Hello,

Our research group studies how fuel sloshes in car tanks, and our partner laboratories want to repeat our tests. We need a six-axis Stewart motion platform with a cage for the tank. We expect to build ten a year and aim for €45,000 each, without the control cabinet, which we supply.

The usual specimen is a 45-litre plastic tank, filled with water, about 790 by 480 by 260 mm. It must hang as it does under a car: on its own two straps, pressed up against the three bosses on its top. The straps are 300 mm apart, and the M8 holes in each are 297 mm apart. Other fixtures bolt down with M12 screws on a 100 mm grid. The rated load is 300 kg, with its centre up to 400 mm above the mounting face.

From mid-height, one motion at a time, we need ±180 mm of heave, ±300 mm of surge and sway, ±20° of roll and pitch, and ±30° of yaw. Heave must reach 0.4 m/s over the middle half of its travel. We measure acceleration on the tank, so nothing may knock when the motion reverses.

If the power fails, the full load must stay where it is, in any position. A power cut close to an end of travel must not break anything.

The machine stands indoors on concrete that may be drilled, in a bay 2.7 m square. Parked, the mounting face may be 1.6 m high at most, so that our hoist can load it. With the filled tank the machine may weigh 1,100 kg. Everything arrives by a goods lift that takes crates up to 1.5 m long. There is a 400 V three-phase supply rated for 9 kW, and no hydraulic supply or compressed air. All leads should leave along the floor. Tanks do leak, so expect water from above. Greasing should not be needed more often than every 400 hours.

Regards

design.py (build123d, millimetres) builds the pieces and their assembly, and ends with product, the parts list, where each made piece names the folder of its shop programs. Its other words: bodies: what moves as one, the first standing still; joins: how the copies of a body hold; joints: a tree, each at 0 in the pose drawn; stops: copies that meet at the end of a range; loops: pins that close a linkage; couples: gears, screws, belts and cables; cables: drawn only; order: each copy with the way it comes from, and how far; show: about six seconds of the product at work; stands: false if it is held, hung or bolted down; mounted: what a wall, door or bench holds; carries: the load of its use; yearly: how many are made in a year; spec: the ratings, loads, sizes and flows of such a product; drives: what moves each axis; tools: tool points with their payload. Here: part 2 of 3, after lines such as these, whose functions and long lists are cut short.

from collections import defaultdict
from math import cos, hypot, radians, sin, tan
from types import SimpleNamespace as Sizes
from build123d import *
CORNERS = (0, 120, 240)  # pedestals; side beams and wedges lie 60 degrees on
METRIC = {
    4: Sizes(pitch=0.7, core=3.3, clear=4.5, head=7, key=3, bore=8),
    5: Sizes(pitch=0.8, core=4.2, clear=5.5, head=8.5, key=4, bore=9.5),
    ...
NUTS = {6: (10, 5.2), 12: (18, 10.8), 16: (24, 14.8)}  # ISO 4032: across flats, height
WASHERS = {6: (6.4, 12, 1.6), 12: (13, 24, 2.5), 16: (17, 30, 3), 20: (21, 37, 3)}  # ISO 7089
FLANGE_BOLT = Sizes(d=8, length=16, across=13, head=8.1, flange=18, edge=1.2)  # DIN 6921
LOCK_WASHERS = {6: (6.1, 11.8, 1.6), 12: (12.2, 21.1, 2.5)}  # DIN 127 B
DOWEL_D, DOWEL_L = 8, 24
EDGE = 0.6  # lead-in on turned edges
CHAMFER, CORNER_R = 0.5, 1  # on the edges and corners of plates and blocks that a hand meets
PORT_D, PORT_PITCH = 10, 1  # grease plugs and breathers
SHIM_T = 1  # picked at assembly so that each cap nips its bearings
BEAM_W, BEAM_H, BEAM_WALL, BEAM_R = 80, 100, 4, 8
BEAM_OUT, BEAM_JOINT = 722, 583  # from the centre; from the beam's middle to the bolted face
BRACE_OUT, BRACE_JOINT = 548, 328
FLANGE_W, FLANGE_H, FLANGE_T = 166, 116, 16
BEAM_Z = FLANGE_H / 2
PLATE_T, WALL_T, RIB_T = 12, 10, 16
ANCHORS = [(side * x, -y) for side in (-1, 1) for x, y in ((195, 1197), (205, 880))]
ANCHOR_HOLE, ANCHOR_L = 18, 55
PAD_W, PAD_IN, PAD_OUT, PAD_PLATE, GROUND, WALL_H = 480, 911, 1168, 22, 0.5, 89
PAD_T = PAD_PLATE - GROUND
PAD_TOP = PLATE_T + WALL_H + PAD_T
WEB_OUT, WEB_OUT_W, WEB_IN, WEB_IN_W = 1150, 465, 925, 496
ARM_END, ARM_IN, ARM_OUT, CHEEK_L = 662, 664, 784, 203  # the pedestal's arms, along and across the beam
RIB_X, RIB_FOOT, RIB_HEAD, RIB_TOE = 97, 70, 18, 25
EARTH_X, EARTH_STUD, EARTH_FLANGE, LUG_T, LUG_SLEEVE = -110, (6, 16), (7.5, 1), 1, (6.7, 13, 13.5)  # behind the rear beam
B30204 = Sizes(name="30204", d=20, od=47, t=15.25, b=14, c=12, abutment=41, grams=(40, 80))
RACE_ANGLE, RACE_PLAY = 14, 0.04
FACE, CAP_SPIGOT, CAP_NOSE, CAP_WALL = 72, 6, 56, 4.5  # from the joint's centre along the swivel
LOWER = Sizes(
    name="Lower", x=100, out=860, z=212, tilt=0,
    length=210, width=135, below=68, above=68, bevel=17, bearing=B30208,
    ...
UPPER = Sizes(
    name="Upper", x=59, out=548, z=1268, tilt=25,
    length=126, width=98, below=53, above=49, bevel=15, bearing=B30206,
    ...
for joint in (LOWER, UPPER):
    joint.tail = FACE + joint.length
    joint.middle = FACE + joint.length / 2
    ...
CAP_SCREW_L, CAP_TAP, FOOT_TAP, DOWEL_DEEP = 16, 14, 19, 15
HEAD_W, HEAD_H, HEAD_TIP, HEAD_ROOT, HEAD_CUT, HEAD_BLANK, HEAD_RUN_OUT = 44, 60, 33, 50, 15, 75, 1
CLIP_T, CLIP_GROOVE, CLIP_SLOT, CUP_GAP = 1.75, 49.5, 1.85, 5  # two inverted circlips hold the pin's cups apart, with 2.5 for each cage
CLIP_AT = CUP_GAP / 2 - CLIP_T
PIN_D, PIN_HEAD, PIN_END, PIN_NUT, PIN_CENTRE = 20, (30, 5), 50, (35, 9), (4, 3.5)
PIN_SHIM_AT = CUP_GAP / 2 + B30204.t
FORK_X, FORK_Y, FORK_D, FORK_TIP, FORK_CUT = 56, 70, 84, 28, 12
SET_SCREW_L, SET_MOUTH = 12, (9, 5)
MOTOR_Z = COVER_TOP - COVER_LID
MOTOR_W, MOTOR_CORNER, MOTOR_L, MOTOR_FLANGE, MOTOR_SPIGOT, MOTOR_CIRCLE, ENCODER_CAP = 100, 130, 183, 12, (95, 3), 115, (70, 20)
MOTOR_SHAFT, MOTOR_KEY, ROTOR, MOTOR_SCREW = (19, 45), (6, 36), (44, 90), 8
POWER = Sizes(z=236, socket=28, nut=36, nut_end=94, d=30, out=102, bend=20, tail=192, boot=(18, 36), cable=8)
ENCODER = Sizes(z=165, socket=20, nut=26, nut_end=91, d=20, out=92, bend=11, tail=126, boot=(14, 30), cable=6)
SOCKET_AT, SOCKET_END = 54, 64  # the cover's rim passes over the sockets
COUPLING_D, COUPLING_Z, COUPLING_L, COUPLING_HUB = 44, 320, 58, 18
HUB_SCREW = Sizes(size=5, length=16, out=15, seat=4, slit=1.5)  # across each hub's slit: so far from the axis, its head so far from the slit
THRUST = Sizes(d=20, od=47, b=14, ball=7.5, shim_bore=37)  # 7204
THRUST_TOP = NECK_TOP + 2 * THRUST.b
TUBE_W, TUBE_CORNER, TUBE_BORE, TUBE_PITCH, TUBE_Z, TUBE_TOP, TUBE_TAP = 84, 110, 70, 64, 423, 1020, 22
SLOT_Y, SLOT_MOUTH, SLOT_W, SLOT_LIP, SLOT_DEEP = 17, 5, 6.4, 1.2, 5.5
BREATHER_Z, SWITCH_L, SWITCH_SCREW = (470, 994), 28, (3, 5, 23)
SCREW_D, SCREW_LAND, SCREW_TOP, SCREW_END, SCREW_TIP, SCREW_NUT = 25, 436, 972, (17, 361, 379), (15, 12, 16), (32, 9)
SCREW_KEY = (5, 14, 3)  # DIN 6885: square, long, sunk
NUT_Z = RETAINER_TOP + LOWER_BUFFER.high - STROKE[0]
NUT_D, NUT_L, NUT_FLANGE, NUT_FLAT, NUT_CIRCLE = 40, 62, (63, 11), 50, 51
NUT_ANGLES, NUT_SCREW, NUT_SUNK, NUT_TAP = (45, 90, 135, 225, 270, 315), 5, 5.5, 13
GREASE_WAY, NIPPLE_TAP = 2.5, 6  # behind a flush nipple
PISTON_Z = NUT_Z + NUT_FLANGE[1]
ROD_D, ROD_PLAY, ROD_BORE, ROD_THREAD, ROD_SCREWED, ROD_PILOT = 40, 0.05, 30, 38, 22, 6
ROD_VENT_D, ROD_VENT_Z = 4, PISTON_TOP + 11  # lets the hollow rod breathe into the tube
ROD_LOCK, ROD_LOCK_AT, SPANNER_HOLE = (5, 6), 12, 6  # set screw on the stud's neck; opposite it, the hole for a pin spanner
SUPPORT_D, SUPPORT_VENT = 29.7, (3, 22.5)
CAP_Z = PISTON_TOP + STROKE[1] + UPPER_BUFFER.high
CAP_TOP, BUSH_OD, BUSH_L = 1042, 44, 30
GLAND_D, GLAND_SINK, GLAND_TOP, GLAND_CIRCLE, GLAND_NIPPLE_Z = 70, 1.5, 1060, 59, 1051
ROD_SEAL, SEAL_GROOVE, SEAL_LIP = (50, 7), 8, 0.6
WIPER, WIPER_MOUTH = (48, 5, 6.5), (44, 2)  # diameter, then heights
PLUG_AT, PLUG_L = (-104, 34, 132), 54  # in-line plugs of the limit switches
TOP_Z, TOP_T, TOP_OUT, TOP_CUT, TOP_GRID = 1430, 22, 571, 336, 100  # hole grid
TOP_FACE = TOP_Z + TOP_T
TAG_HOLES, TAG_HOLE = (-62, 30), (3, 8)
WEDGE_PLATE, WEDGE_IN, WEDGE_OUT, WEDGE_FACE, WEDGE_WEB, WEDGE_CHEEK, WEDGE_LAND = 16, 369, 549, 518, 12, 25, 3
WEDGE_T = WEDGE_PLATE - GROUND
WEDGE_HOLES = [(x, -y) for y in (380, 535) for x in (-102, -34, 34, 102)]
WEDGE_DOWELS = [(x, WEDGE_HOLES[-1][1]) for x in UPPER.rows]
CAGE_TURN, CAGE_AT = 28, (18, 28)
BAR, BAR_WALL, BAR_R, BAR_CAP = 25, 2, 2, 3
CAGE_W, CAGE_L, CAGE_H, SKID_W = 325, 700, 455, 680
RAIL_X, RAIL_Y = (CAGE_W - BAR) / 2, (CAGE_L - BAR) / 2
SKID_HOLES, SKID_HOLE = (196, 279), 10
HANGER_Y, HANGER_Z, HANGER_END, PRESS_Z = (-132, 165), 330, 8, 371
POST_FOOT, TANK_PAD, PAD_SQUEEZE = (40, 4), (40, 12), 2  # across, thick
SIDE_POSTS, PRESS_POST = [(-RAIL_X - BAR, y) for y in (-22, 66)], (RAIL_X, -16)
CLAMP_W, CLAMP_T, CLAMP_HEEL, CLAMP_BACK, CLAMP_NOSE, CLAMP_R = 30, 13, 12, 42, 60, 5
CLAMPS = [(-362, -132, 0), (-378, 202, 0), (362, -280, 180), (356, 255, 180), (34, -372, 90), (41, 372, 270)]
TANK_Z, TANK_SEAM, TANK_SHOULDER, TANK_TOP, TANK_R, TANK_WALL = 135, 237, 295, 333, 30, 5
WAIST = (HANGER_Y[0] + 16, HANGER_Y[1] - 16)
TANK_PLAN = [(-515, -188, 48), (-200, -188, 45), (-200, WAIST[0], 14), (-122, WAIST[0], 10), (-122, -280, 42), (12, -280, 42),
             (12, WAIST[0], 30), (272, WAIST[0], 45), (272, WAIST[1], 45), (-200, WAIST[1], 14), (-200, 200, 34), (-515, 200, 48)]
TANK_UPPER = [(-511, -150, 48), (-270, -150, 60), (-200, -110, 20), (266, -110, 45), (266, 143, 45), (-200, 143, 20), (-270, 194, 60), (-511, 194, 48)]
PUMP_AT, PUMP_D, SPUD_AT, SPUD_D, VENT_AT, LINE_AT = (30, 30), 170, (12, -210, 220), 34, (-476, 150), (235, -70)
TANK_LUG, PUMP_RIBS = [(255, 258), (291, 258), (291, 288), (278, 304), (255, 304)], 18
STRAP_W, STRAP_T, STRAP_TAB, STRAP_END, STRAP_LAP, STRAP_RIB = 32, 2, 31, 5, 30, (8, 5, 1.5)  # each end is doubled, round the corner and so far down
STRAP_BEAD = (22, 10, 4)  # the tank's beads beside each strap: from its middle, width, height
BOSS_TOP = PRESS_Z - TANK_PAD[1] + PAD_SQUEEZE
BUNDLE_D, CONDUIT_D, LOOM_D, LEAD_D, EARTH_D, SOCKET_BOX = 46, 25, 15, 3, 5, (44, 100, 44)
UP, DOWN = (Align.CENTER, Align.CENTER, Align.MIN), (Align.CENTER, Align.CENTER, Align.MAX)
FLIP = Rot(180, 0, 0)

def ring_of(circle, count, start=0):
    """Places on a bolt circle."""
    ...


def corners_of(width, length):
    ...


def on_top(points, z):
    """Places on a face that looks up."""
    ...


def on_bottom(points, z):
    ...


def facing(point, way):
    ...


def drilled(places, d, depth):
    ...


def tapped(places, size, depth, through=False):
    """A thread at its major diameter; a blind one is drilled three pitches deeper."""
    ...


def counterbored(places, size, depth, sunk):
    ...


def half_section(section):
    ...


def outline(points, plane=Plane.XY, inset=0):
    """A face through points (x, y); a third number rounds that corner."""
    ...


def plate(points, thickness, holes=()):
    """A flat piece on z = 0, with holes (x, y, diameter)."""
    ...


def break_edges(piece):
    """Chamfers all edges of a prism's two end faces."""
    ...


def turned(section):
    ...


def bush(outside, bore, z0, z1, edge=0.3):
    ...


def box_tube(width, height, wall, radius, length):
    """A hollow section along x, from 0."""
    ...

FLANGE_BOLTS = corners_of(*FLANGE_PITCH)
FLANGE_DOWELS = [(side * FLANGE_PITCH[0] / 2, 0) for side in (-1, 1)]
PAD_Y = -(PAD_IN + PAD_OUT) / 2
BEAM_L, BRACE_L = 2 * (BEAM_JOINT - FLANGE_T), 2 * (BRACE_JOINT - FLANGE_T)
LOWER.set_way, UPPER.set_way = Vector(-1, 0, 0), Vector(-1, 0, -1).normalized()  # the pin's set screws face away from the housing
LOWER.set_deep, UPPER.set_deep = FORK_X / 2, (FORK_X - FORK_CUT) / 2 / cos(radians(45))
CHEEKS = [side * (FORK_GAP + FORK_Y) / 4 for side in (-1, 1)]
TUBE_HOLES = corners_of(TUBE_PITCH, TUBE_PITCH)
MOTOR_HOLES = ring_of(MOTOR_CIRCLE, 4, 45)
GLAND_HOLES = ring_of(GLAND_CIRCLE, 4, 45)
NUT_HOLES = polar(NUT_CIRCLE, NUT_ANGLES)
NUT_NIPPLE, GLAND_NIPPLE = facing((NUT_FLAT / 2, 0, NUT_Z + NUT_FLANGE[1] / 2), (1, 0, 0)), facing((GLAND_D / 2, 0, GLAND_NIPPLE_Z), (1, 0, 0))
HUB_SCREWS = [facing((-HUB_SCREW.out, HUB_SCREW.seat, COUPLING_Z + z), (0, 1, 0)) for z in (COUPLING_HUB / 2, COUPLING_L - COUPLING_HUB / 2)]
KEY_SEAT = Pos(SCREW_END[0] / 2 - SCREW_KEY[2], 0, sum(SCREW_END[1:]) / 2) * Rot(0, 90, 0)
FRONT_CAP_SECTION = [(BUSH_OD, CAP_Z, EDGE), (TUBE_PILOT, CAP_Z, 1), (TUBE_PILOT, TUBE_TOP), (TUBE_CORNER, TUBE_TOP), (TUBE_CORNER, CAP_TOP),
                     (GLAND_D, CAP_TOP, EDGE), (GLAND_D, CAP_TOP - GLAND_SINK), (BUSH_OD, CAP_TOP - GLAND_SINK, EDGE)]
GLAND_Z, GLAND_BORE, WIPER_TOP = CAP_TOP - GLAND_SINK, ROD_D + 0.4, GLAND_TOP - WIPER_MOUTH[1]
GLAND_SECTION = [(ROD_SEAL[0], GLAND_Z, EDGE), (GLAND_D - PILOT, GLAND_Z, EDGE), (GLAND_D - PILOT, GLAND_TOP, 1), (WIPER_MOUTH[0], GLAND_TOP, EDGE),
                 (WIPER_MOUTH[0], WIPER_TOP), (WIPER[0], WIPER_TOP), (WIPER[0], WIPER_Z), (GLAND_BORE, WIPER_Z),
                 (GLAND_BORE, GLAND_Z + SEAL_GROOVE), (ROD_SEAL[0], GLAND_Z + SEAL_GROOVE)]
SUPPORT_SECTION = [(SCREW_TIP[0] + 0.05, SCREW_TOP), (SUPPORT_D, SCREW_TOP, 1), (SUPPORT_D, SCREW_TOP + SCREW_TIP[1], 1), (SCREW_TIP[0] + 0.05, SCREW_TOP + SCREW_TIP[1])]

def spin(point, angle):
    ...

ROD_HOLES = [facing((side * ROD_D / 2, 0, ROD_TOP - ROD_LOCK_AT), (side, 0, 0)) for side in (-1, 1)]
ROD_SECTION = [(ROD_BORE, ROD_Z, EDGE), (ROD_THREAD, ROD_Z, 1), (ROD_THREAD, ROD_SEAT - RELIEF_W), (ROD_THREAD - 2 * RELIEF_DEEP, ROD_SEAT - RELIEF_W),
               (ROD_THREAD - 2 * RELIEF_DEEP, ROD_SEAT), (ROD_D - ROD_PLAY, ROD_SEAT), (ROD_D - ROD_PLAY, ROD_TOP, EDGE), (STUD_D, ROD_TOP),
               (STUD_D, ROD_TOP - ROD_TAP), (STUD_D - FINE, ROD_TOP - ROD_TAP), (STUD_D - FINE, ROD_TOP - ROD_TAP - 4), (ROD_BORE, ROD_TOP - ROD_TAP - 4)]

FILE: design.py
def make_rod():
    """Held by a pin spanner, it takes 80 N m at each end, from the fork and the ball nut's flats; set screws lock both wherever they stop."""
    with BuildPart() as rod:
        revolve(half_section(ROD_SECTION), Axis.Z)
        drilled([facing((ROD_D / 2, 0, ROD_VENT_Z), (1, 0, 0))], ROD_VENT_D, ROD_D / 2)
        tapped(ROD_HOLES[:1], ROD_LOCK[0], ROD_D / 2, through=True)
        drilled(ROD_HOLES[1:], SPANNER_HOLE, ROD_D / 2)
    return rod.part


def make_tip_support():
    """Steadies the screw's free end inside the rod"""
    with BuildPart() as support:
        revolve(half_section(SUPPORT_SECTION), Axis.Z)
        drilled(on_top(ring_of(SUPPORT_VENT[1], 3), SCREW_TOP + SCREW_TIP[1]), SUPPORT_VENT[0], SCREW_TIP[1])
    return support.part


def make_front_cap():
    with BuildPart() as lid:
        revolve(half_section(FRONT_CAP_SECTION), Axis.Z)
        Box(TUBE_W, TUBE_W, CAP_TOP, align=UP, mode=Mode.INTERSECT)
        counterbored(on_top(TUBE_HOLES, CAP_TOP), 8, CAP_TOP - TUBE_TOP, 8.5)
        tapped(on_top(GLAND_HOLES, GLAND_Z), 4, 12.5)
    return lid.part


def make_gland():
    """Its nipple greases the rod between seal and wiper."""
    with BuildPart() as gland:
        revolve(half_section(GLAND_SECTION), Axis.Z)
        counterbored(on_top(GLAND_HOLES, GLAND_TOP), 4, GLAND_TOP - GLAND_Z, 4.5)
        tapped([GLAND_NIPPLE], 6, NIPPLE_TAP)
        drilled([GLAND_NIPPLE], GREASE_WAY, GLAND_D / 2)
    return gland.part


# ================================================================ platform
def pair_frame(j, angle):
    """Midway between two joints: z runs along the swivels into the housings, y away from the sole."""
    way = Vector(0, -1, 0) if j is LOWER else Vector(0, cos(radians(j.tilt)), sin(radians(j.tilt)))
    return Rot(0, 0, angle) * Plane(origin=(0, -j.out, j.z), x_dir=(1, 0, 0), z_dir=way).location


def sole_frame(j, angle):
    """The middle of a sole plate's underside."""
    return pair_frame(j, angle) * Pos(0, -j.below - j.sole_t, j.middle) * Rot(-90, 0, 0)


CAGE = Rot(0, 0, CAGE_TURN) * Pos(*CAGE_AT, TOP_FACE)
WEDGE_Z = TOP_Z - WEDGE_T  # the flange's underside, from which the wedge's heights run
SLOPE = Pos(0, 0, -WEDGE_Z) * sole_frame(UPPER, 0)
WEDGE_TOE = SLOPE.position.Y - SLOPE.position.Z / tan(radians(UPPER.tilt))
WEDGE_LOW = -(WEDGE_FACE + WEDGE_TOE) * tan(radians(UPPER.tilt))
WEDGE_BACK, WEDGE_HEEL = WEDGE_WEB - WEDGE_FACE, WEDGE_LOW + WEDGE_WEB * tan(radians(UPPER.tilt))  # where the cheeks meet the web
WEDGE_TIP = WEDGE_TOE - WEDGE_LAND / tan(radians(UPPER.tilt))
WEDGE_TAP, WEDGE_DOWEL_DEEP = 12, 15
WEDGE_OUTLINE = [(x, y - (WEDGE_IN + WEDGE_OUT) / 2, CORNER_R) for x, y in corners_of(UPPER.sole_w, WEDGE_OUT - WEDGE_IN)]
WEB_SIDE = [(WEDGE_BACK, 0), (-WEDGE_FACE, 0), (-WEDGE_FACE, WEDGE_LOW), (WEDGE_BACK, WEDGE_HEEL)]
CHEEK_SIDE = [(WEDGE_TIP, 0), (WEDGE_BACK, 0), (WEDGE_BACK, WEDGE_HEEL), (WEDGE_TIP, -WEDGE_LAND)]
CHEEK_HOLES, CHEEK_DOWELS = ([SLOPE * Pos(0, y) for x, y in points if x > 0] for points in (UPPER.sole_holes, UPPER.sole_dowels))
TOP_OUTLINE = [tuple(spin((side * TOP_CUT / 2, -TOP_OUT), corner + 60))[:2] for corner in CORNERS for side in (-1, 1)]
TOP_FRONT = min(y for x, y in TOP_OUTLINE)
TOP_WEDGE_HOLES = [tuple(spin(hole, corner + 60))[:2] for corner in CORNERS for hole in WEDGE_HOLES]
TOP_DOWELS = [tuple(spin(hole, corner + 60))[:2] for corner in CORNERS for hole in WEDGE_DOWELS]
TOP_CLAMP_HOLES = [tuple((CAGE * Pos(x, y)).position)[:2] for x, y, turn in CLAMPS]


def free_for_grid(x, y):
    """The payload grid keeps 40 from the edges and 25 from other holes."""
    inside = all(-spin((x, y), -corner).Y < -TOP_FRONT - 40 and spin((x, y), -corner).Y < TOP_OUT - 40 for corner in CORNERS)
    return inside and all(hypot(x - a, y - b) > 25 for a, b in TOP_WEDGE_HOLES + TOP_DOWELS + TOP_CLAMP_HOLES)


TOP_GRID_HOLES = [(i * TOP_GRID, k * TOP_GRID) for k in range(-5, 6) for i in range(-5, 6) if free_for_grid(i * TOP_GRID, k * TOP_GRID)]


def make_wedge():
    """The flange of the welded bracket, under which its web and two cheeks stand."""
    with BuildPart() as wedge:
        extrude(outline(WEDGE_OUTLINE), WEDGE_T)
        break_edges(wedge)
        drilled(on_top(WEDGE_HOLES, WEDGE_T), METRIC[10].clear, WEDGE_T)
        drilled(on_top(WEDGE_DOWELS, WEDGE_T), DOWEL_D, WEDGE_T)
    return wedge.part


def make_wedge_web():
    with BuildPart() as web:
        extrude(outline(WEB_SIDE, Plane.YZ), UPPER.sole_w / 2, both=True)
    return web.part


def make_wedge_cheek():
    with BuildPart() as cheek:
        extrude(outline(CHEEK_SIDE, Plane.YZ), WEDGE_CHEEK / 2, both=True)
        tapped(CHEEK_HOLES, UPPER.sole_screw, WEDGE_TAP)
        drilled(CHEEK_DOWELS, DOWEL_D, WEDGE_DOWEL_DEEP)
    return cheek.part


def make_top_plate():
    with BuildPart() as top:
        extrude(outline(TOP_OUTLINE), TOP_T)
        tapped(on_top(TOP_WEDGE_HOLES, TOP_T), 10, TOP_T, through=True)
        tapped(on_top(TOP_GRID_HOLES + TOP_CLAMP_HOLES, TOP_T), 12, TOP_T, through=True)
        drilled(on_top(TOP_DOWELS, TOP_T), DOWEL_D, TOP_T)
        break_edges(top)
        drilled([facing((x, TOP_FRONT, TOP_T / 3), (0, -1, 0)) for x in TAG_HOLES], *TAG_HOLE)
    return top.part


# ================================================================ test cage
POST_Z = PRESS_Z + POST_FOOT[1]
BAR_LENGTHS = {"Skid bar": SKID_W - 2 * BAR_CAP, "Skid rail": CAGE_L - 2 * BAR, "Cage post": CAGE_H - 2 * BAR, "Top rail": CAGE_L - 2 * BAR_CAP, "Cross bar": CAGE_W - 2 * BAR,
               "Hanger": CAGE_H - BAR - HANGER_Z - HANGER_END, "Side post": CAGE_H - POST_Z, "Press post": CAGE_H - BAR - POST_Z}
SKID_BORES = [facing((BAR_LENGTHS["Skid bar"] / 2 + x, -BAR / 2, 0), (0, -1, 0)) for x in SKID_HOLES]
CLAMP_SIDE = [(-CLAMP_BACK, 0), (CLAMP_HEEL - CLAMP_BACK, 0), (CLAMP_HEEL - CLAMP_BACK, BAR, CLAMP_R), (CLAMP_NOSE, BAR), (CLAMP_NOSE, BAR + CLAMP_T), (-CLAMP_BACK, BAR + CLAMP_T)]


def cage_bar(name):
    return box_tube(BAR, BAR, BAR_WALL, BAR_R, BAR_LENGTHS[name])


def make_skid_bar():
    with BuildPart() as bar:
        add(cage_bar("Skid bar"))
        drilled(SKID_BORES, SKID_HOLE, BAR)
    return bar.part


def make_skid_rail():
    return cage_bar("Skid rail")


def make_cage_post():
    return cage_bar("Cage post")


def make_top_rail():
    return cage_bar("Top rail")


def make_cross_bar():
    return cage_bar("Cross bar")


def make_hanger():
    return cage_bar("Hanger")


def make_side_post():
    return cage_bar("Side post")


def make_press_post():
    return cage_bar("Press post")


def make_hanger_end():
    return plate(corners_of(BAR, BAR), HANGER_END, [(0, 0, 8)])


def make_bar_cap():
    return plate(corners_of(BAR, BAR), BAR_CAP)


def make_post_foot():
    return plate(corners_of(POST_FOOT[0], POST_FOOT[0]), POST_FOOT[1])


def make_strap_clamp():
    """Its screw is tightened to 25 N m, which bends it with 400 MPa: hence toughened steel."""
    with BuildPart() as clamp:
        extrude(outline(CLAMP_SIDE, Plane.XZ), CLAMP_W / 2, both=True)
        drilled([Pos(0, 0, BAR + CLAMP_T)], METRIC[12].clear, CLAMP_T)
    return clamp.part


# ================================================================ the specimen: a car's fuel tank with its own fittings and straps
def tank_body(inset):
    with BuildPart() as body:
        for plan, z0, z1 in ((TANK_PLAN, TANK_Z, TANK_SHOULDER), (TANK_UPPER, TANK_SEAM - 40, TANK_TOP)):
            with BuildPart() as tier:
                extrude(outline(plan, Plane.XY.offset(z0 + inset), inset), z1 - z0 - 2 * inset)
                rims = tier.edges().group_by(Axis.Z)
                fillet(rims[0] + rims[-1], TANK_R - inset)
    return body.part


def girth(inside, outside):
    """A band under the tank's waist and up both sides, between two distances from its skin."""
    def run(by):
        y0, y1, low = WAIST[0] - by, WAIST[1] + by, TANK_Z - by
        return [(y0, TANK_SHOULDER - TANK_R), (y0, low, TANK_R + by), (y1, low, TANK_R + by), (y1, TANK_SHOULDER - TANK_R)]

    return run(inside) + run(outside)[::-1]


def make_fuel_tank():
    with BuildPart() as tank:
        add(tank_body(0))
        extrude(outline(TANK_PLAN[:2] + [(-200, 0), (-200, 200, 34)] + TANK_PLAN[-1:], Plane.XY.offset(TANK_SEAM), -5), 4)  # pinch-off seam
        extrude(outline(TANK_PLAN[4:6] + [(SPUD_AT[0], -150), (-122, -150)], Plane.XY.offset(TANK_SEAM - 8), -3), 4)
        extrude(outline([(185, WAIST[0]), *TANK_PLAN[7:9], (185, WAIST[1])], Plane.XY.offset(TANK_SEAM), -3), 4)
        at, wide, high = STRAP_BEAD
        for x in (-RAIL_X - at, at - RAIL_X, RAIL_X - at, RAIL_X + at):  # each strap lies in a channel
            extrude(outline(girth(-2, high), Plane.YZ.offset(x)), wide / 2, both=True)
        with Locations(facing((TANK_PLAN[0][0], 0, TANK_SEAM + 22), (-1, 0, 0))):  # plug of the blow needle's hole
            Cylinder(12, 3)
        for x, y in SIDE_POSTS + [PRESS_POST]:  # bosses that bear on the car's floor
            with Locations((x, y, TANK_TOP - 12)):
                Cone(62, 24, BOSS_TOP - TANK_TOP + 12, align=UP)
        with Locations((*PUMP_AT, TANK_TOP - 2)):  # pump flange and its ring
            Cylinder(PUMP_D / 2 - 10, 30, align=UP)
        with Locations((*PUMP_AT, TANK_TOP + 28)):
            Cylinder(PUMP_D / 2, 16, align=UP)
        with Locations((*PUMP_AT, TANK_TOP + 28)), PolarLocations(PUMP_D / 2, PUMP_RIBS):  # grips of the ring
            Box(8, 5, 16, align=UP)
        extrude(outline(TANK_LUG, Plane.XZ.offset(-LINE_AT[1])), 10, both=True)  # lug for the hoses
        with Locations((PUMP_AT[0] - 20, PUMP_AT[1], TANK_TOP + 44)):
            Box(60, 40, 14, align=UP)
        for x, y, d, high in ((-353, -50, 20, 20), (-280, -20, 34, 26), (-428, -50, 14, 8), (-428, -50, 4, 20), (-466, -50, 4, 12)):  # valves and studs
            with Locations((x, y, TANK_TOP - 3)):
                Cylinder(d / 2, high, align=UP)
        with Locations((*LINE_AT, TANK_TOP + 2)):  # clip of the fuel line
            Box(30, 16, 26)
        add(tank_body(TANK_WALL), mode=Mode.SUBTRACT)
        drilled([facing((SPUD_AT[0] + 5, *SPUD_AT[1:]), (1, 0, 0))], 54, 5)
        drilled([facing(SPUD_AT, (1, 0, 0))], SPUD_D - 6, 10)
        drilled([Pos(*VENT_AT, TANK_TOP)], 10, 12)
        drilled([facing((LINE_AT[0] + 20, LINE_AT[1], TANK_TOP + 8), (1, 0, 0))], 8, 25)
    return tank.part


def make_tank_pad():
    """Drawn free: the tank squeezes it by a sixth, with 800 N."""
    with BuildPart() as pad:
        Cylinder(TANK_PAD[0] / 2, TANK_PAD[1], align=UP)
    return pad.part


def make_filler_spud():
    return turned([(SPUD_D - 12, -4), (SPUD_D - 6, -4), (SPUD_D - 6, 0), (50, 0), (50, 5), (SPUD_D, 5), (SPUD_D, 34), (SPUD_D - 6, 34), (SPUD_D - 6, 55), (SPUD_D - 12, 55)])


def make_filler_hose():
    """Wire-ribbed hose, plugged, with its two clips."""
    ribs = [p for z in range(62, 118, 7) for p in ((SPUD_D, z), (SPUD_D + 2, z + 1.5), (SPUD_D, z + 3))]
    bands, wide = (40, 128), 12
    clips = [[(SPUD_D, z), (SPUD_D + 4, z), (SPUD_D + 4, z + wide), (SPUD_D, z + wide)] for z in bands]
    with BuildPart() as hose:
        revolve(half_section([(SPUD_D - 6, 34), (SPUD_D, 34), *clips[0], *ribs, *clips[1], (SPUD_D, 160, 3), (0, 160), (0, 124), (SPUD_D - 6, 124)]), Axis.Z)
        with Locations(*[(SPUD_D / 2 + 5, 0, z + wide / 2) for z in bands]):  # the clips' worm housings
            Box(9, 20, 10)
    return hose.part


def make_vent_nipple():
    return turned([(0, -5), (10, -5), (10, 0), (18, 0), (18, 8), (9, 8), (9, 42, 1), (0, 42)])


def make_fuel_line():
    with BuildPart() as line:
        with BuildLine() as run:
            FilletPolyline((0, 0, 0), (45, 0, 0), (210, 0, -34), radius=60)
        with BuildSketch(Plane.YZ):
            Circle(4)
        sweep(path=run.line)
        with Locations(facing((207, 0, -36), (1, 0, 0.5))):  # quick connector
            Cylinder(9, 28, align=UP)
    return line.part


def make_tank_strap():
    low, top, lap = TANK_Z, HANGER_Z, HANGER_Z - STRAP_LAP

    def half(y, way):
        """From the lower corner up to the tab, and back along the outside."""
        return [(y, low, TANK_R), (y, top, STRAP_END), (y + way * STRAP_TAB, top), (y + way * STRAP_TAB, top - STRAP_END), (y + way * STRAP_END, top - STRAP_END, 1.5),
                (y + way * STRAP_END, lap), (y + way * STRAP_T, lap), (y + way * STRAP_T, low - STRAP_T, TANK_R + STRAP_T)]

    with BuildPart() as strap:
        extrude(outline(half(WAIST[0], -1) + half(WAIST[1], 1)[::-1], Plane.YZ), STRAP_W / 2, both=True)
        at, wide, high = STRAP_RIB
        for x in (-at, at):
            extrude(outline(girth(STRAP_T, STRAP_T + high), Plane.YZ.offset(x)), wide / 2, both=True)
        drilled(on_top([(0, y) for y in HANGER_Y], top), METRIC[8].clear, STRAP_END)
    return strap.part


# ================================================================ bought parts
def hexagon(across, z0, height, mode=Mode.ADD):
    extrude(outline(ring_of(across / cos(radians(30)), 6), Plane.XY.offset(z0)), height, mode=mode)


def make_cap_screw(size, length):
    m = METRIC[size]
    with BuildPart() as screw:
        revolve(half_section([(0, -length), (size, -length, min(0.12 * size, 0.6)), (size, 0), (m.head, 0), (m.head, size, 0.1 * size), (0, size)]), Axis.Z)
        hexagon(m.key, size, -0.55 * size, Mode.SUBTRACT)
    return screw.part


def make_set_screw(size, length):
    with BuildPart() as screw:
        revolve(half_section([(0, -length), (size, -length, 0.1 * size), (size, 0), (0, 0)]), Axis.Z)
        hexagon(size / 2, 0, -0.65 * size, Mode.SUBTRACT)
    return screw.part


def make_flange_bolt():
    b = FLANGE_BOLT
    with BuildPart() as bolt:
        revolve(half_section([(0, -b.length), (b.d, -b.length, 0.8), (b.d, 0), (b.flange, 0), (b.flange, b.edge), (b.across, 2 * b.edge), (0, 2 * b.edge)]), Axis.Z)
        hexagon(b.across, 0, b.head)
    return bolt.part


def make_nut(size):
    across, high = NUTS[size]
    with BuildPart() as nut:
        hexagon(across, 0, high)
        revolve(half_section([(size, 0), (across, 0), (1.16 * across, 0.1 * high), (1.16 * across, 0.9 * high), (across, high), (size, high)]), Axis.Z, mode=Mode.INTERSECT)
    return nut.part


def make_washer(size):
    bore, outside, thick = WASHERS[size]
    return turned([(bore, 0), (outside, 0), (outside, thick), (bore, thick)])


def make_lock_washer(size):
    """Pressed flat."""
    bore, outside, thick = LOCK_WASHERS[size]
    with BuildPart() as washer:
        with BuildSketch():
            Circle(outside / 2)
            Circle(bore / 2, mode=Mode.SUBTRACT)
            Rectangle(thick / 2, outside, align=(Align.CENTER, Align.MIN), mode=Mode.SUBTRACT)
        extrude(amount=thick)
    return washer.part


def make_anchor():
    """Only the end of the bonded anchor that stands out of the concrete"""
    return turned([(0, -ANCHOR_L), (16, -ANCHOR_L, 0.6), (16, 0, 0.6), (0, 0)])


def make_dowel(length=DOWEL_L):
    return turned([(0, 0), (DOWEL_D, 0, 0.8), (DOWEL_D, length, 0.8), (0, length)])


def make_slotted_nut(thread, outside, high):
    with BuildPart() as nut:
        revolve(half_section([(thread, 0), (outside - 5, 0), (outside, 1.5), (outside, high, 1.2), (thread, high)]), Axis.Z)
        with PolarLocations(outside / 2, 4):
            Box(5, 5, high, align=UP, mode=Mode.SUBTRACT)
    return nut.part


def race(b, z):
    """Diameter over the rollers of a taper roller bearing, so far from the cup's back."""
    return (b.d + 3 * b.od) / 4 + (2 * z - 2 * b.t + b.b) * tan(radians(RACE_ANGLE))


def make_cup(b):
    return turned([(race(b, 0) + 2 * RACE_PLAY, 0), (b.od, 0, 1), (b.od, b.c, 0.3), (race(b, b.c) + 2 * RACE_PLAY, b.c)])


def make_cone(b):
    """Inner ring, with the room that its rollers sweep"""
    nose, low, high = b.t - b.b, b.t - 0.85 * b.b, b.t - 0.2 * b.b
    small_rib, large_rib = ((b.d + race(b, z)) / 2 for z in (low, high))
    return turned([(b.d, nose), (small_rib, nose), (race(b, low), low), (race(b, high), high), (large_rib + 3, high), (large_rib + 3, b.t), (b.d, b.t, 1)])

def make_thrust_ring(outer):
    """A ring of the 7204: the inner one with the room that its balls sweep, the outer one with a seal on each side"""
    pitch, wide, (low, high) = (THRUST.d + THRUST.od) / 2, THRUST.b, ((THRUST.b + way * THRUST.ball) / 2 for way in (-1, 1))
    land, track, play = pitch - 4, pitch + THRUST.ball, RACE_PLAY * outer
    row = [(land + 2 * play, low - play), (track + 2 * play, low - play, 2), (track + 2 * play, high + play, 2), (land + 2 * play, high + play)]
    if outer:
        return turned([(THRUST.od, 0, EDGE), (pitch + 4, 0), (pitch + 4, 1), (row[0][0], 1), *row, (row[0][0], wide - 1), (pitch + 4, wide - 1), (pitch + 4, wide), (THRUST.od, wide)])
    return turned([(THRUST.d, 0), (land, 0), *row, (land, wide), (THRUST.d, wide)])


def make_lip_seal(shaft, outside, wide):
    room = outside - shaft
    return turned([(outside, 0, 0.6), (outside, wide, 0.6), (outside - 0.28 * room, wide), (outside - 0.28 * room, 0.28 * wide), (shaft + 0.6 * wide, 0.28 * wide),
                   (shaft + 0.7 * wide, 0.9 * wide), (shaft + 0.45 * wide, 0.95 * wide), (shaft, 0.72 * wide), (shaft + 0.44 * wide, 0)])


def make_rod_seal():
    """The lips look down, into the tube; they are drawn free, and rod and gland squeeze them by a fifth."""
    outside, high = ROD_SEAL
    d, middle = ROD_D - ROD_PLAY, (ROD_D + outside) / 2
    return turned([(d + 1, 0), (middle - 2, 0), (middle, 0.45 * high), (middle + 2, 0), (outside - 1, 0), (outside + 2 * SEAL_LIP, 1.2),
                   (outside - 0.8, high), (d + 0.8, high), (d - 2 * SEAL_LIP, 1.2)])


def make_wiper():
    """The lip looks out, toward the fork, and is drawn free."""
    (outside, high, lip), d = WIPER, ROD_D - ROD_PLAY
    return turned([(d + 1, 0), (outside, 0, 0.3), (outside, high, 0.3), (WIPER_MOUTH[0] - 0.5, high), (d + 1, lip), (d - 2 * SEAL_LIP, lip), (d + 1, high / 2)])


def make_shim_ring(bore, outside, thick):
    return turned([(bore, 0), (outside, 0), (outside, thick), (bore, thick)])


def make_shim(b, bore):
    return make_shim_ring(bore, b.od - 0.2, SHIM_T)


def make_earth_stud():
    (d, length), (flange, high) = EARTH_STUD, EARTH_FLANGE
    return turned([(0, 0), (flange, 0), (flange, high, 0.25), (d, high), (d, length, 0.6), (0, length)])


def make_earth_lug():
    (bore, outside), (sleeve, start, long) = WASHERS[6][:2], LUG_SLEEVE
    with BuildPart() as lug:
        with BuildSketch():
            Circle(outside / 2)
            Rectangle(start + 2, 4.8, align=(Align.MIN, Align.CENTER))
            Circle(bore / 2, mode=Mode.SUBTRACT)
        extrude(amount=LUG_T)
        with Locations(facing((start, 0, sleeve / 2 - 0.5), (1, 0, 0))):
            Cylinder(sleeve / 2, long, align=UP)
    return lug.part


def make_bore_circlip():
    """Its lugs lie in the groove, so that its bore is round."""
    with BuildPart() as clip:
        with BuildSketch(Plane.XY.offset(CLIP_AT)):
            Circle(CLIP_GROOVE / 2)
            Circle(B30204.abutment / 2, mode=Mode.SUBTRACT)
            Rectangle(7.3, CLIP_GROOVE, align=(Align.CENTER, Align.MAX), mode=Mode.SUBTRACT)
        extrude(amount=CLIP_T)
    return clip.part


def make_shaft_circlip():
    with BuildPart() as clip:
        with BuildSketch():
            with Locations((0, 0.4)):
                Circle(9)
            Circle(14.3 / 2, mode=Mode.SUBTRACT)
            Rectangle(3.3, 20, align=(Align.CENTER, Align.MAX), mode=Mode.SUBTRACT)
        extrude(amount=1)
    return clip.part


def make_grease_nipple():
    with BuildPart() as nipple:
        revolve(half_section([(0, -5.5), (6, -5.5, 0.6), (6, 3), (4.9, 4.4), (4.9, 5.8), (6.5, 6.8), (6.5, 7.9), (3.2, 10.5), (0, 10.5)]), Axis.Z)
        hexagon(7, 0, 3)
    return nipple.part


def make_grease_plug():
    with BuildPart() as plug:
        revolve(half_section([(0, -8), (PORT_D, -8, 0.7), (PORT_D, 0), (14, 0), (14, 3, 0.5), (0, 3)]), Axis.Z)
        hexagon(10, 3, 6)
    return plug.part


def make_breather():
    with BuildPart() as plug:
        revolve(half_section([(0, -6), (PORT_D, -6, 0.7), (PORT_D, 4), (11, 4), (9, 5.5), (0, 5.5)]), Axis.Z)
        hexagon(14, 0, 4)
    return plug.part


def make_flush_nipple():
    with BuildPart() as nipple:
        revolve(half_section([(0, -5.5), (6, -5.5, 0.6), (6, 0), (0, 0)]), Axis.Z)
        hexagon(7, 0, 3)
        revolve(half_section([(0, 1.5), (2, 1.5), (6, 3), (0, 3)]), Axis.Z, mode=Mode.SUBTRACT)
    return nipple.part


def make_servo_motor():
    """Case with stator, brake and encoder"""
    body, top = MOTOR_L - ENCODER_CAP[1], MOTOR_Z + MOTOR_SPIGOT[1]
    back = MOTOR_Z - body
    with BuildPart() as motor:
        with BuildSketch(Plane.XY.offset(back)):
            Rectangle(MOTOR_W, MOTOR_W)
            Circle(MOTOR_CORNER / 2, mode=Mode.INTERSECT)
        extrude(amount=body)
        with BuildSketch(Plane.XY.offset(back)):  # corner reliefs for the screws
            with Locations(*corners_of(MOTOR_W, MOTOR_W)):
                RectangleRounded(35, 35, 8)
        extrude(amount=body - MOTOR_FLANGE, mode=Mode.SUBTRACT)
        with Locations((0, 0, back)):
            Cylinder(ENCODER_CAP[0] / 2, ENCODER_CAP[1], align=DOWN)
        with Locations((0, 0, MOTOR_Z)):
            Cylinder((MOTOR_SPIGOT[0] - 0.02) / 2, MOTOR_SPIGOT[1], align=UP)
        drilled(on_top(MOTOR_HOLES, MOTOR_Z), METRIC[MOTOR_SCREW].clear, MOTOR_FLANGE)
        for plug in (POWER, ENCODER):
            with Locations(facing((-MOTOR_W / 2, 0, plug.z), (-1, 0, 0))):
                Box(plug.nut, plug.nut, SOCKET_AT - MOTOR_W / 2, align=UP)
                Cylinder(plug.socket / 2, SOCKET_END - MOTOR_W / 2, align=UP)
        drilled([Pos(0, 0, top)], MOTOR_SHAFT[0] + 0.08, body - 15)
        drilled([Pos(0, 0, MOTOR_Z - 20 + 0.05)], ROTOR[0] + 1, ROTOR[1] + 0.1)
    return motor.part


def make_motor_shaft():
    d, end = MOTOR_SHAFT[0], MOTOR_Z + MOTOR_SHAFT[1]
    with BuildPart() as shaft:
        low, high = MOTOR_Z - 20 - ROTOR[1], MOTOR_Z - 20
        revolve(half_section([(0, low - 28), (d, low - 28), (d, low), (ROTOR[0], low), (ROTOR[0], high), (d, high), (d, end, 0.5), (0, end)]), Axis.Z)
        with Locations((d / 2 - 0.5, 0, end - 2)):  # DIN 6885 key
            Box(MOTOR_KEY[0], MOTOR_KEY[0], MOTOR_KEY[1], align=DOWN)
    return shaft.part


def make_coupling():
    """Bellows coupling with two slit, keyed hubs"""
    z0, z1, hub = COUPLING_Z, COUPLING_Z + COUPLING_L, COUPLING_HUB
    folds = [p for z in range(z0 + hub + 1, z1 - hub - 2, 5) for p in ((34, z), (42, z + 1), (42, z + 3), (34, z + 4))]
    with BuildPart() as coupling:
        revolve(half_section([(MOTOR_SHAFT[0], z0, 0.5), (COUPLING_D, z0, 1), (COUPLING_D, z0 + hub), (34, z0 + hub), *folds, (34, z1 - hub), (COUPLING_D, z1 - hub),
                              (COUPLING_D, z1, 1), (SCREW_END[0], z1, 0.5), (SCREW_END[0], z1 - hub), (30, z1 - hub), (30, z0 + hub), (MOTOR_SHAFT[0], z0 + hub)]), Axis.Z)
        for z, d, key in ((z0, MOTOR_SHAFT[0], MOTOR_KEY[0]), (z1 - hub, SCREW_END[0], SCREW_KEY[0])):
            with Locations((d / 2, 0, z)):
                Box(key, key, hub, align=UP, mode=Mode.SUBTRACT)
            with Locations((-COUPLING_D / 4, 0, z)):
                Box(COUPLING_D / 2, HUB_SCREW.slit, hub, align=UP, mode=Mode.SUBTRACT)
        drilled([place * FLIP for place in HUB_SCREWS], METRIC[HUB_SCREW.size].bore, COUPLING_D / 2)
        drilled(HUB_SCREWS, METRIC[HUB_SCREW.size].clear, HUB_SCREW.seat)
        tapped(HUB_SCREWS, HUB_SCREW.size, COUPLING_D / 2, through=True)
    return coupling.part


def make_ball_screw():
    (end, z0, z1), (tip, held, long) = SCREW_END, SCREW_TIP
    with BuildPart() as screw:
        revolve(half_section([(0, z0), (end, z0, 0.5), (end, z1), (THRUST.d, z1, 0.7), (THRUST.d, THRUST_TOP), (SCREW_D, THRUST_TOP, 0.5), (SCREW_D, SCREW_TOP, 1), (tip, SCREW_TOP),
                              (tip, SCREW_TOP + held), (14.3, SCREW_TOP + held), (14.3, SCREW_TOP + held + 1.1), (tip, SCREW_TOP + held + 1.1),
                              (tip, SCREW_TOP + long, 0.5), (0, SCREW_TOP + long)]), Axis.Z)
        add(KEY_SEAT * make_screw_key(), mode=Mode.SUBTRACT)
    return screw.part


def make_screw_key():
    with BuildPart() as key:
        with BuildSketch():
            SlotOverall(SCREW_KEY[1], SCREW_KEY[0])
        extrude(amount=SCREW_KEY[0])
    return key.part


def make_ball_nut():
    """Its screws are sunk, so that the flange meets the buffer with a flat face. The lube hole in one flat opens on the balls, between the two wipers."""
    with BuildPart() as nut:
        revolve(half_section([(SCREW_D + 0.1, NUT_Z), (NUT_FLANGE[0], NUT_Z), (NUT_FLANGE[0], PISTON_Z), (NUT_D - 0.02, PISTON_Z), (NUT_D - 0.02, NUT_Z + NUT_L, 0.8),
                              (SCREW_D + 0.1, NUT_Z + NUT_L)]), Axis.Z)
        Box(NUT_FLAT, NUT_FLANGE[0], NUT_Z + NUT_L, align=UP, mode=Mode.INTERSECT)
        counterbored(on_bottom(NUT_HOLES, NUT_Z), NUT_SCREW, NUT_FLANGE[1], NUT_SUNK)
        tapped([NUT_NIPPLE], 6, NIPPLE_TAP)
        drilled([NUT_NIPPLE], GREASE_WAY, NUT_FLAT / 2)
    return nut.part


def make_band(outside, seat, wide):
    """A strip laid round the piston."""
    with BuildPart() as band:
        add(turned([(seat, 0), (outside, 0), (outside, wide - 0.2), (seat, wide - 0.2)]))
        Box(outside, 3, wide, align=(Align.MIN, Align.CENTER, Align.MIN), mode=Mode.SUBTRACT)
    return band.part


def make_rod_bush():
    return bush(BUSH_OD, ROD_D, CAP_Z + 1, CAP_Z + 1 + BUSH_L, 0.4)


def make_limit_switch():
    with BuildPart() as switch:
        with Locations((TUBE_W / 2 - SLOT_DEEP, 0, 0)):
            Box(SLOT_DEEP - SLOT_LIP, SLOT_W - 0.2, SWITCH_L, align=(Align.MIN, Align.CENTER, Align.MIN))
            Box(SLOT_DEEP, SLOT_MOUTH - 0.2, SWITCH_L, align=(Align.MIN, Align.CENTER, Align.MIN))
        drilled([facing((TUBE_W / 2, 0, SWITCH_SCREW[2]), (1, 0, 0))], SWITCH_SCREW[0], SLOT_DEEP)
    return switch.part


def make_elbow_plug(p):
    """Angled MIL-C-5015 plug with its cable clamp and boot; the coupling nut stands out of the motor cover."""
    with BuildPart() as plug:
        with BuildLine() as run:
            FilletPolyline((-SOCKET_END, 0, p.z), (-p.out - p.bend, 0, p.z), (-p.out - p.bend, 0, p.tail), radius=p.bend)
        with BuildSketch(Plane.YZ.offset(-SOCKET_END)):
            with Locations((0, p.z)):
                Circle(p.d / 2)
        sweep(path=run.line)
        with Locations(facing((-SOCKET_AT, 0, p.z), (-1, 0, 0))):
            Cylinder(p.nut / 2, p.nut_end - SOCKET_AT, align=UP)
            Cylinder(p.socket / 2, SOCKET_END - SOCKET_AT, align=UP, mode=Mode.SUBTRACT)
        with Locations((-p.out - p.bend, 0, p.tail + 4)):
            Cylinder(p.d / 2 + 2, 10, align=UP)
        with Locations((-p.out - p.bend, 0, p.tail)):
            Box(10, p.d + 6, 7, align=DOWN)
            Cylinder(p.boot[0] / 2, p.boot[1], align=DOWN)
    return plug.part


def make_switch_plug():
    return turned([(0, 0), (9, 0), (13, 6), (13, 10), (17, 10), (17, 18), (14, 18), (14, 26), (18, 26), (18, 36), (13, 36), (13, PLUG_L - 6), (9, PLUG_L), (0, PLUG_L)])


def make_floor_connector():
    with BuildPart() as hood:
        Box(*SOCKET_BOX, align=(Align.CENTER, Align.MIN, Align.MIN))
        fillet(hood.edges(), 5)
        with Locations(facing((0, 0, SOCKET_BOX[2] / 2), (0, -1, 0))):
            Cylinder(CONDUIT_D / 2 + 4, 20, align=UP)
    return hood.part


# ================================================================ layout: every copy's place, body and step of assembly
# Bought dowels, bushes, keys and seals are drawn as fitted, at their seats' sizes: the oversize that presses them is left out
PLACES, BODIES, JOINS, ORDER = defaultdict(list), defaultdict(list, base=[]), [], []
JOINTS, LOOPS, COUPLES, DRIVES, STOPS, CABLES = [], [], [], [], [], []
X, Y, Z = Vector(1, 0, 0), Vector(0, 1, 0), Vector(0, 0, 1)


def point_in(frame, *point):
    return (frame * Pos(*point)).position


def way_in(frame, way):
    return point_in(frame, *way) - frame.position


def copy_of(piece, place, body):
    PLACES[piece].append(place)
    BODIES[body].append(f"{piece}-{len(PLACES[piece])}")
    return BODIES[body][-1]


class Bench:
    """Steps of assembly, given in a frame; with a name they form a group that is built aside."""

    def __init__(self, frame, body, name=None):
        self.frame, self.body, self.name, self.steps = frame, body, name, [] if name else ORDER

    def step(self, copies, way=None, travel=0, **how):
        self.steps.append({"put": list(copies), **({"from": way_in(self.frame, way), "travel": travel} if way else {}), **how})

    def put(self, piece, places=(Pos(),), way=None, travel=0, body=None, to=(), by="press", **how):
        """Adds copies of a piece in one step, each joined to the copies named."""
        copies = [copy_of(piece, self.frame * place, body or self.body) for place in places]
        self.step(copies, way, travel, **how)
        JOINS.extend([copy, other, by] for copy in copies for other in to)
        return copies

    def screws(self, size, length, places, beyond=2, body=None):
        return self.put(f"Screw M{size}x{length}", places, way_in(places[0], Z), length + beyond, body)

    def bearing(self, name, place, way, travel, shaft_body, housing_body=None, to=()):
        """The outer ring is a push fit that a cap clamps, or is pressed into the copy named."""
        outer = copy_of(f"{name} outer ring", self.frame * place, housing_body or self.body)
        inner = copy_of(f"{name} inner ring", self.frame * place, shaft_body)
        self.step([outer, inner], way, travel)
        JOINS.extend([outer, other, "press"] for other in to)
        return inner

    def take(self, group, way=None, travel=0):
        ORDER.append({"group": group.name, "steps": group.steps})
        self.step([f"@{group.name}"], way, travel)


def upright(x, y, turn, z=PLATE_T + WALL_H / 2):
    """A plate on edge: its x turned by turn."""
    return Pos(x, y, z) * Rot(0, 0, turn) * Rot(90, 0, 0)


def across_tube(x, y, side):
    """A flange square to x; its thickness runs toward side."""
    return Plane(origin=(x, y, BEAM_Z), x_dir=(0, side, 0), z_dir=(side, 0, 0)).location


def along_tube(x, y, side):
    return Pos(x, y, BEAM_Z) * (Rot(0, 180, 0) if side < 0 else Rot(0, 0, 0))


def build_pedestal(corner):
    """MAG-welded, with the flanges tacked while the whole frame is bolted up; the pad is tapped, reamed and ground afterwards."""
    bench = Bench(Rot(0, 0, corner), "base", f"pedestal {corner}")
    foot = bench.put("Foot plate")
    walls = bench.put("Outer web", [upright(0, WALL_T - WEB_OUT, 0)], Z, 50, to=foot, by="weld")
    walls += bench.put("Inner web", [upright(0, -WEB_IN, 0)], Z, 50, to=foot, by="weld")
    arms = []
    for side in (1, -1):
        beam = Rot(0, 0, 60 * side)
        end = bench.put("End plate", [beam * upright(-side * (ARM_END + WALL_T / 2) - WALL_T / 2, -(ARM_IN + ARM_OUT) / 2, 90)], Z, 50, to=foot, by="weld")
        cheek = bench.put("Cheek plate", [beam * upright(-side * (ARM_END + WALL_T + CHEEK_L / 2), WALL_T - ARM_OUT, 0)], Z, 50, to=foot + end, by="weld")
        arms.append((side, beam, end, cheek))
    bench.put("Rib", [upright(side * RIB_X + RIB_T / 2, -WEB_OUT, -90, PLATE_T) for side in (-1, 1)], Z, 100, to=foot + walls[:1], by="weld")
    bench.put("Lifting eye", [upright(side * RIB_X - RIB_T / 2, -WEB_IN, 90, PLATE_T) for side in (-1, 1)], Z, 100, to=foot + walls[1:], by="weld")
    pad = bench.put("Pad", [Pos(0, PAD_Y, PAD_TOP - PAD_T)], Z, 50, to=walls, by="weld")
    flanges = {}
    for side, beam, end, cheek in arms:
        place = Pos(0, 0, PAD_TOP - PAD_T) if side > 0 else Pos(0, 0, PAD_TOP - PAD_T + WALL_T) * Rot(0, 180, 0)
        bench.put("Gusset", [place], Z, 50, to=pad + cheek, by="weld")
        way = way_in(beam, X * side)
        stub = bench.put("Pedestal stub", [beam * along_tube(-side * ARM_END, -BEAM_OUT, side)], way, 50, to=end, by="weld")
        flanges[corner, side] = bench.put("Flange", [beam * across_tube(-side * BEAM_JOINT, -BEAM_OUT, -side)], way, 50, to=stub, by="weld")
    return bench, foot, pad, flanges


def bolt_flanges(floor, place, pair):
    """Four bolts with washers and two dowels; the nuts lie toward the place's z."""
    way, washer = way_in(place, Z), WASHERS[12][2]
    floor.put("Flange dowel", [place * Pos(x, y, -FLANGE_T) for x, y in FLANGE_DOWELS], -way, 40, to=pair)
    floor.put("Washer M12", [place * p for p in on_bottom(FLANGE_BOLTS, -FLANGE_T)], -way, 10)
    floor.screws(12, 55, [place * p for p in on_bottom(FLANGE_BOLTS, -FLANGE_T - washer)])
    floor.put("Washer M12", [place * p for p in on_top(FLANGE_BOLTS, FLANGE_T)], way, 24)
    floor.put("Nut M12", [place * p for p in on_top(FLANGE_BOLTS, FLANGE_T + washer)], way, 22)


def build_frame():
    floor, pads, feet, ends, stubs, tubes = Bench(Pos(), "base"), {}, [], {}, {}, {}
    for corner in CORNERS:
        pedestal, foot, pads[corner], flanges = build_pedestal(corner)
        floor.take(pedestal, Z, 200)
        ends |= flanges
        feet += foot
        bench = Bench(Rot(0, 0, corner + 60), "base", f"beam {corner}")
        tube = tubes[corner + 60] = bench.put("Side beam", [along_tube(-BEAM_L / 2, -BEAM_OUT, 1)])
        for side in (1, -1):
            stubs["beam", corner, side] = bench.put("Flange", [across_tube(-side * BEAM_JOINT, -BEAM_OUT, side)], X * -side, 50, to=tube, by="weld")
            brace, way = Rot(0, 0, -60 * side), way_in(Rot(0, 0, -60 * side), X * -side)
            stub = bench.put("Brace stub", [brace * along_tube(side * (BRACE_JOINT + FLANGE_T), -BRACE_OUT, side)], way, 50, to=tube, by="weld")
            stubs[(corner + 60 - 60 * side) % 360, side] = bench.put("Flange", [brace * across_tube(side * BRACE_JOINT, -BRACE_OUT, side)], way, 50, to=stub, by="weld")
        floor.take(bench, Z, 200)
    for corner in CORNERS:
        bench = Bench(Rot(0, 0, corner), "base", f"brace {corner}")
        tube = bench.put("Brace", [along_tube(-BRACE_L / 2, -BRACE_OUT, 1)])
        flanges = {side: bench.put("Flange", [across_tube(side * BRACE_JOINT, -BRACE_OUT, -side)], X * side, 50, to=tube, by="weld") for side in (1, -1)}
        floor.take(bench, Z, 200)
        for side in (1, -1):
            bolt_flanges(floor, Rot(0, 0, corner) * across_tube(side * BRACE_JOINT, -BRACE_OUT, -side), flanges[side] + stubs[corner, side])
            beam = stubs["beam", (corner + 60 * side - 60) % 360, side]
            bolt_flanges(floor, Rot(0, 0, corner + 60 * side) * across_tube(-side * BEAM_JOINT, -BEAM_OUT, -side), beam + ends[corner, side])
    anchors = [tuple(spin(point, corner))[:2] for corner in CORNERS for point in ANCHORS]
    studs = floor.put("Anchor", on_top(anchors, ANCHOR_L), Z, 50)
    floor.put("Washer M16", on_top(anchors, PLATE_T), Z, ANCHOR_L)
    for k in range(2):  # nut and jam nut
        floor.put("Nut M16", on_top(anchors, PLATE_T + WASHERS[16][2] + k * NUTS[16][1]), Z, ANCHOR_L)
    earth_frame(floor, tubes[180])
    return floor, pads, feet + studs


def earth_frame(floor, beam):
    """The stud is welded to a bared spot; the masked flange faces and their dowels bond the rest of the frame to it."""
    place = Plane(origin=(EARTH_X, BEAM_OUT + BEAM_W / 2, BEAM_Z), x_dir=-X, z_dir=Y).location
    floor.put("Earth stud", [place], Y, 10, to=beam, by="weld")
    seat = place * Pos(0, 0, EARTH_FLANGE[1])
    floor.put("Earth lug", [seat], Y, EARTH_STUD[1])
    floor.put("Washer M6", [seat * Pos(0, 0, LUG_T)], Y, EARTH_STUD[1])
    floor.put("Lock washer M6", [seat * Pos(0, 0, LUG_T + WASHERS[6][2])], Y, EARTH_STUD[1])
    floor.put("Nut M6", [seat * Pos(0, 0, LUG_T + WASHERS[6][2] + LOCK_WASHERS[6][2])], Y, EARTH_STUD[1])
    sleeve, start, long = LUG_SLEEVE
    lug = on_floor((point_in(seat, start + long, 0, sleeve / 2 - 0.5), -X))
    CABLES.append({"d": EARTH_D, "finish": "#8fa82a rubber", "through": lug + conduit(2)[-2:]})


def build_joint(j, frame, pin_way, name, fixed, swivel, forked):
    """A housing with its swivel shaft, and the pin's bearings in the shaft's head."""
    bench, b = Bench(frame, fixed, name), j.bearing
    turned_to = frame.inverse() * Plane(origin=frame.position, x_dir=pin_way, z_dir=way_in(frame, Z)).location
    stem = Bench(frame, fixed, f"shaft of {name}")  # the only pressing: the front cone, with the shaft standing on its head
    lid = stem.put(f"{j.name} through cap")
    stem.put(f"{j.name} seal", [Pos(0, 0, CAP_NOSE + 0.5)], -Z, 12, to=lid)
    shaft = stem.put(f"{j.name} shaft", [turned_to], -Z, j.shaft_end, swivel)
    JOINS.append([*shaft, stem.bearing(f"Bearing {b.name}", Pos(0, 0, j.cups[0]) * FLIP, Z, j.shaft_end - FACE, swivel), "press"])
    block = bench.put(f"{j.name} housing")
    bench.take(stem, -Z, j.shaft_end)
    holes, sunk = ring_of(j.cap_circle, 4, 45), (j.cap_screw + 0.5) * j.cap_sunk
    bench.screws(j.cap_screw, CAP_SCREW_L, on_bottom(holes, FACE - j.cap_t + sunk))
    bench.put(f"{j.name} sleeve", way=Z, travel=j.length)  # from here on all slides in, and stops on the through cap's spigot
    bench.put(f"{j.name} shim", [Pos(0, 0, j.cups[1] - SHIM_T)], Z, 40)
    bench.bearing(f"Bearing {b.name}", Pos(0, 0, j.cups[1]), Z, 40, swivel)
    bench.put(f"{j.name} locknut", [Pos(0, 0, j.cones[1])], Z, 20, swivel)
    bench.put(f"{j.name} blind cap", way=Z, travel=30)
    bench.screws(j.cap_screw, CAP_SCREW_L, on_top(holes, j.tail + j.cap_t - sunk))
    bench.put("Grease plug", [facing((0, j.above, j.middle), Y)], Y, 12)
    bench.put("Grease nipple", [turned_to * Pos(0, 0, -HEAD_TIP) * FLIP], -Z, 10, swivel)
    pin = turned_to * Rot(0, 90, 0)
    way = way_in(pin, Z)
    for k, (place, side) in enumerate(((pin, way), (pin * FLIP, -way)), 1):
        bench.put("Pin circlip", [place], side, 25, swivel, to=shaft, by="snap")  # the nipple's grease comes in between the two
        bench.bearing("Bearing 30204", place * Pos(0, 0, CUP_GAP / 2), side, 25, forked, swivel, to=shaft)
        shield = Bench(frame * place, forked, f"ring {k} of {name}")
        shield.put("Pin ring")
        shield.put("Felt ring", in_place="wound")
        shield.put("Pin shim", [Pos(0, 0, PIN_SHIM_AT)], -Z, 5)  # picked with the stack clamped in a gauge, and stuck in the recess with grease
        bench.take(shield, side, 10)
    bench.put("Dowel", [facing((x, -j.below + DOWEL_L / 2, j.middle + z), -Y) for x, z in j.foot_dowels], -Y, 15, to=block)
    return bench


def pin_fork(bench, j, fork_place, pin_way, body):
    """Pin, washer, nut and set screws of one fork."""
    place = bench.frame.inverse() * Plane(origin=(bench.frame * fork_place).position, z_dir=pin_way).location
    way = way_in(place, Z)
    bench.put("Pin", [place], -way, FORK_Y / 2 + PIN_END + 1, body)
    bench.put("Washer M20", [place * Pos(0, 0, FORK_Y / 2)], way, 18, body)
    bench.put("Pin nut", [place * Pos(0, 0, FORK_Y / 2 + WASHERS[20][2])], way, 15, body)
    tip = PIN_D / 2 + SET_SCREW_L
    bench.put("Set screw", [fork_place * facing(j.set_way * tip + Y * y, j.set_way) for y in CHEEKS], way_in(fork_place, j.set_way), 120, body)
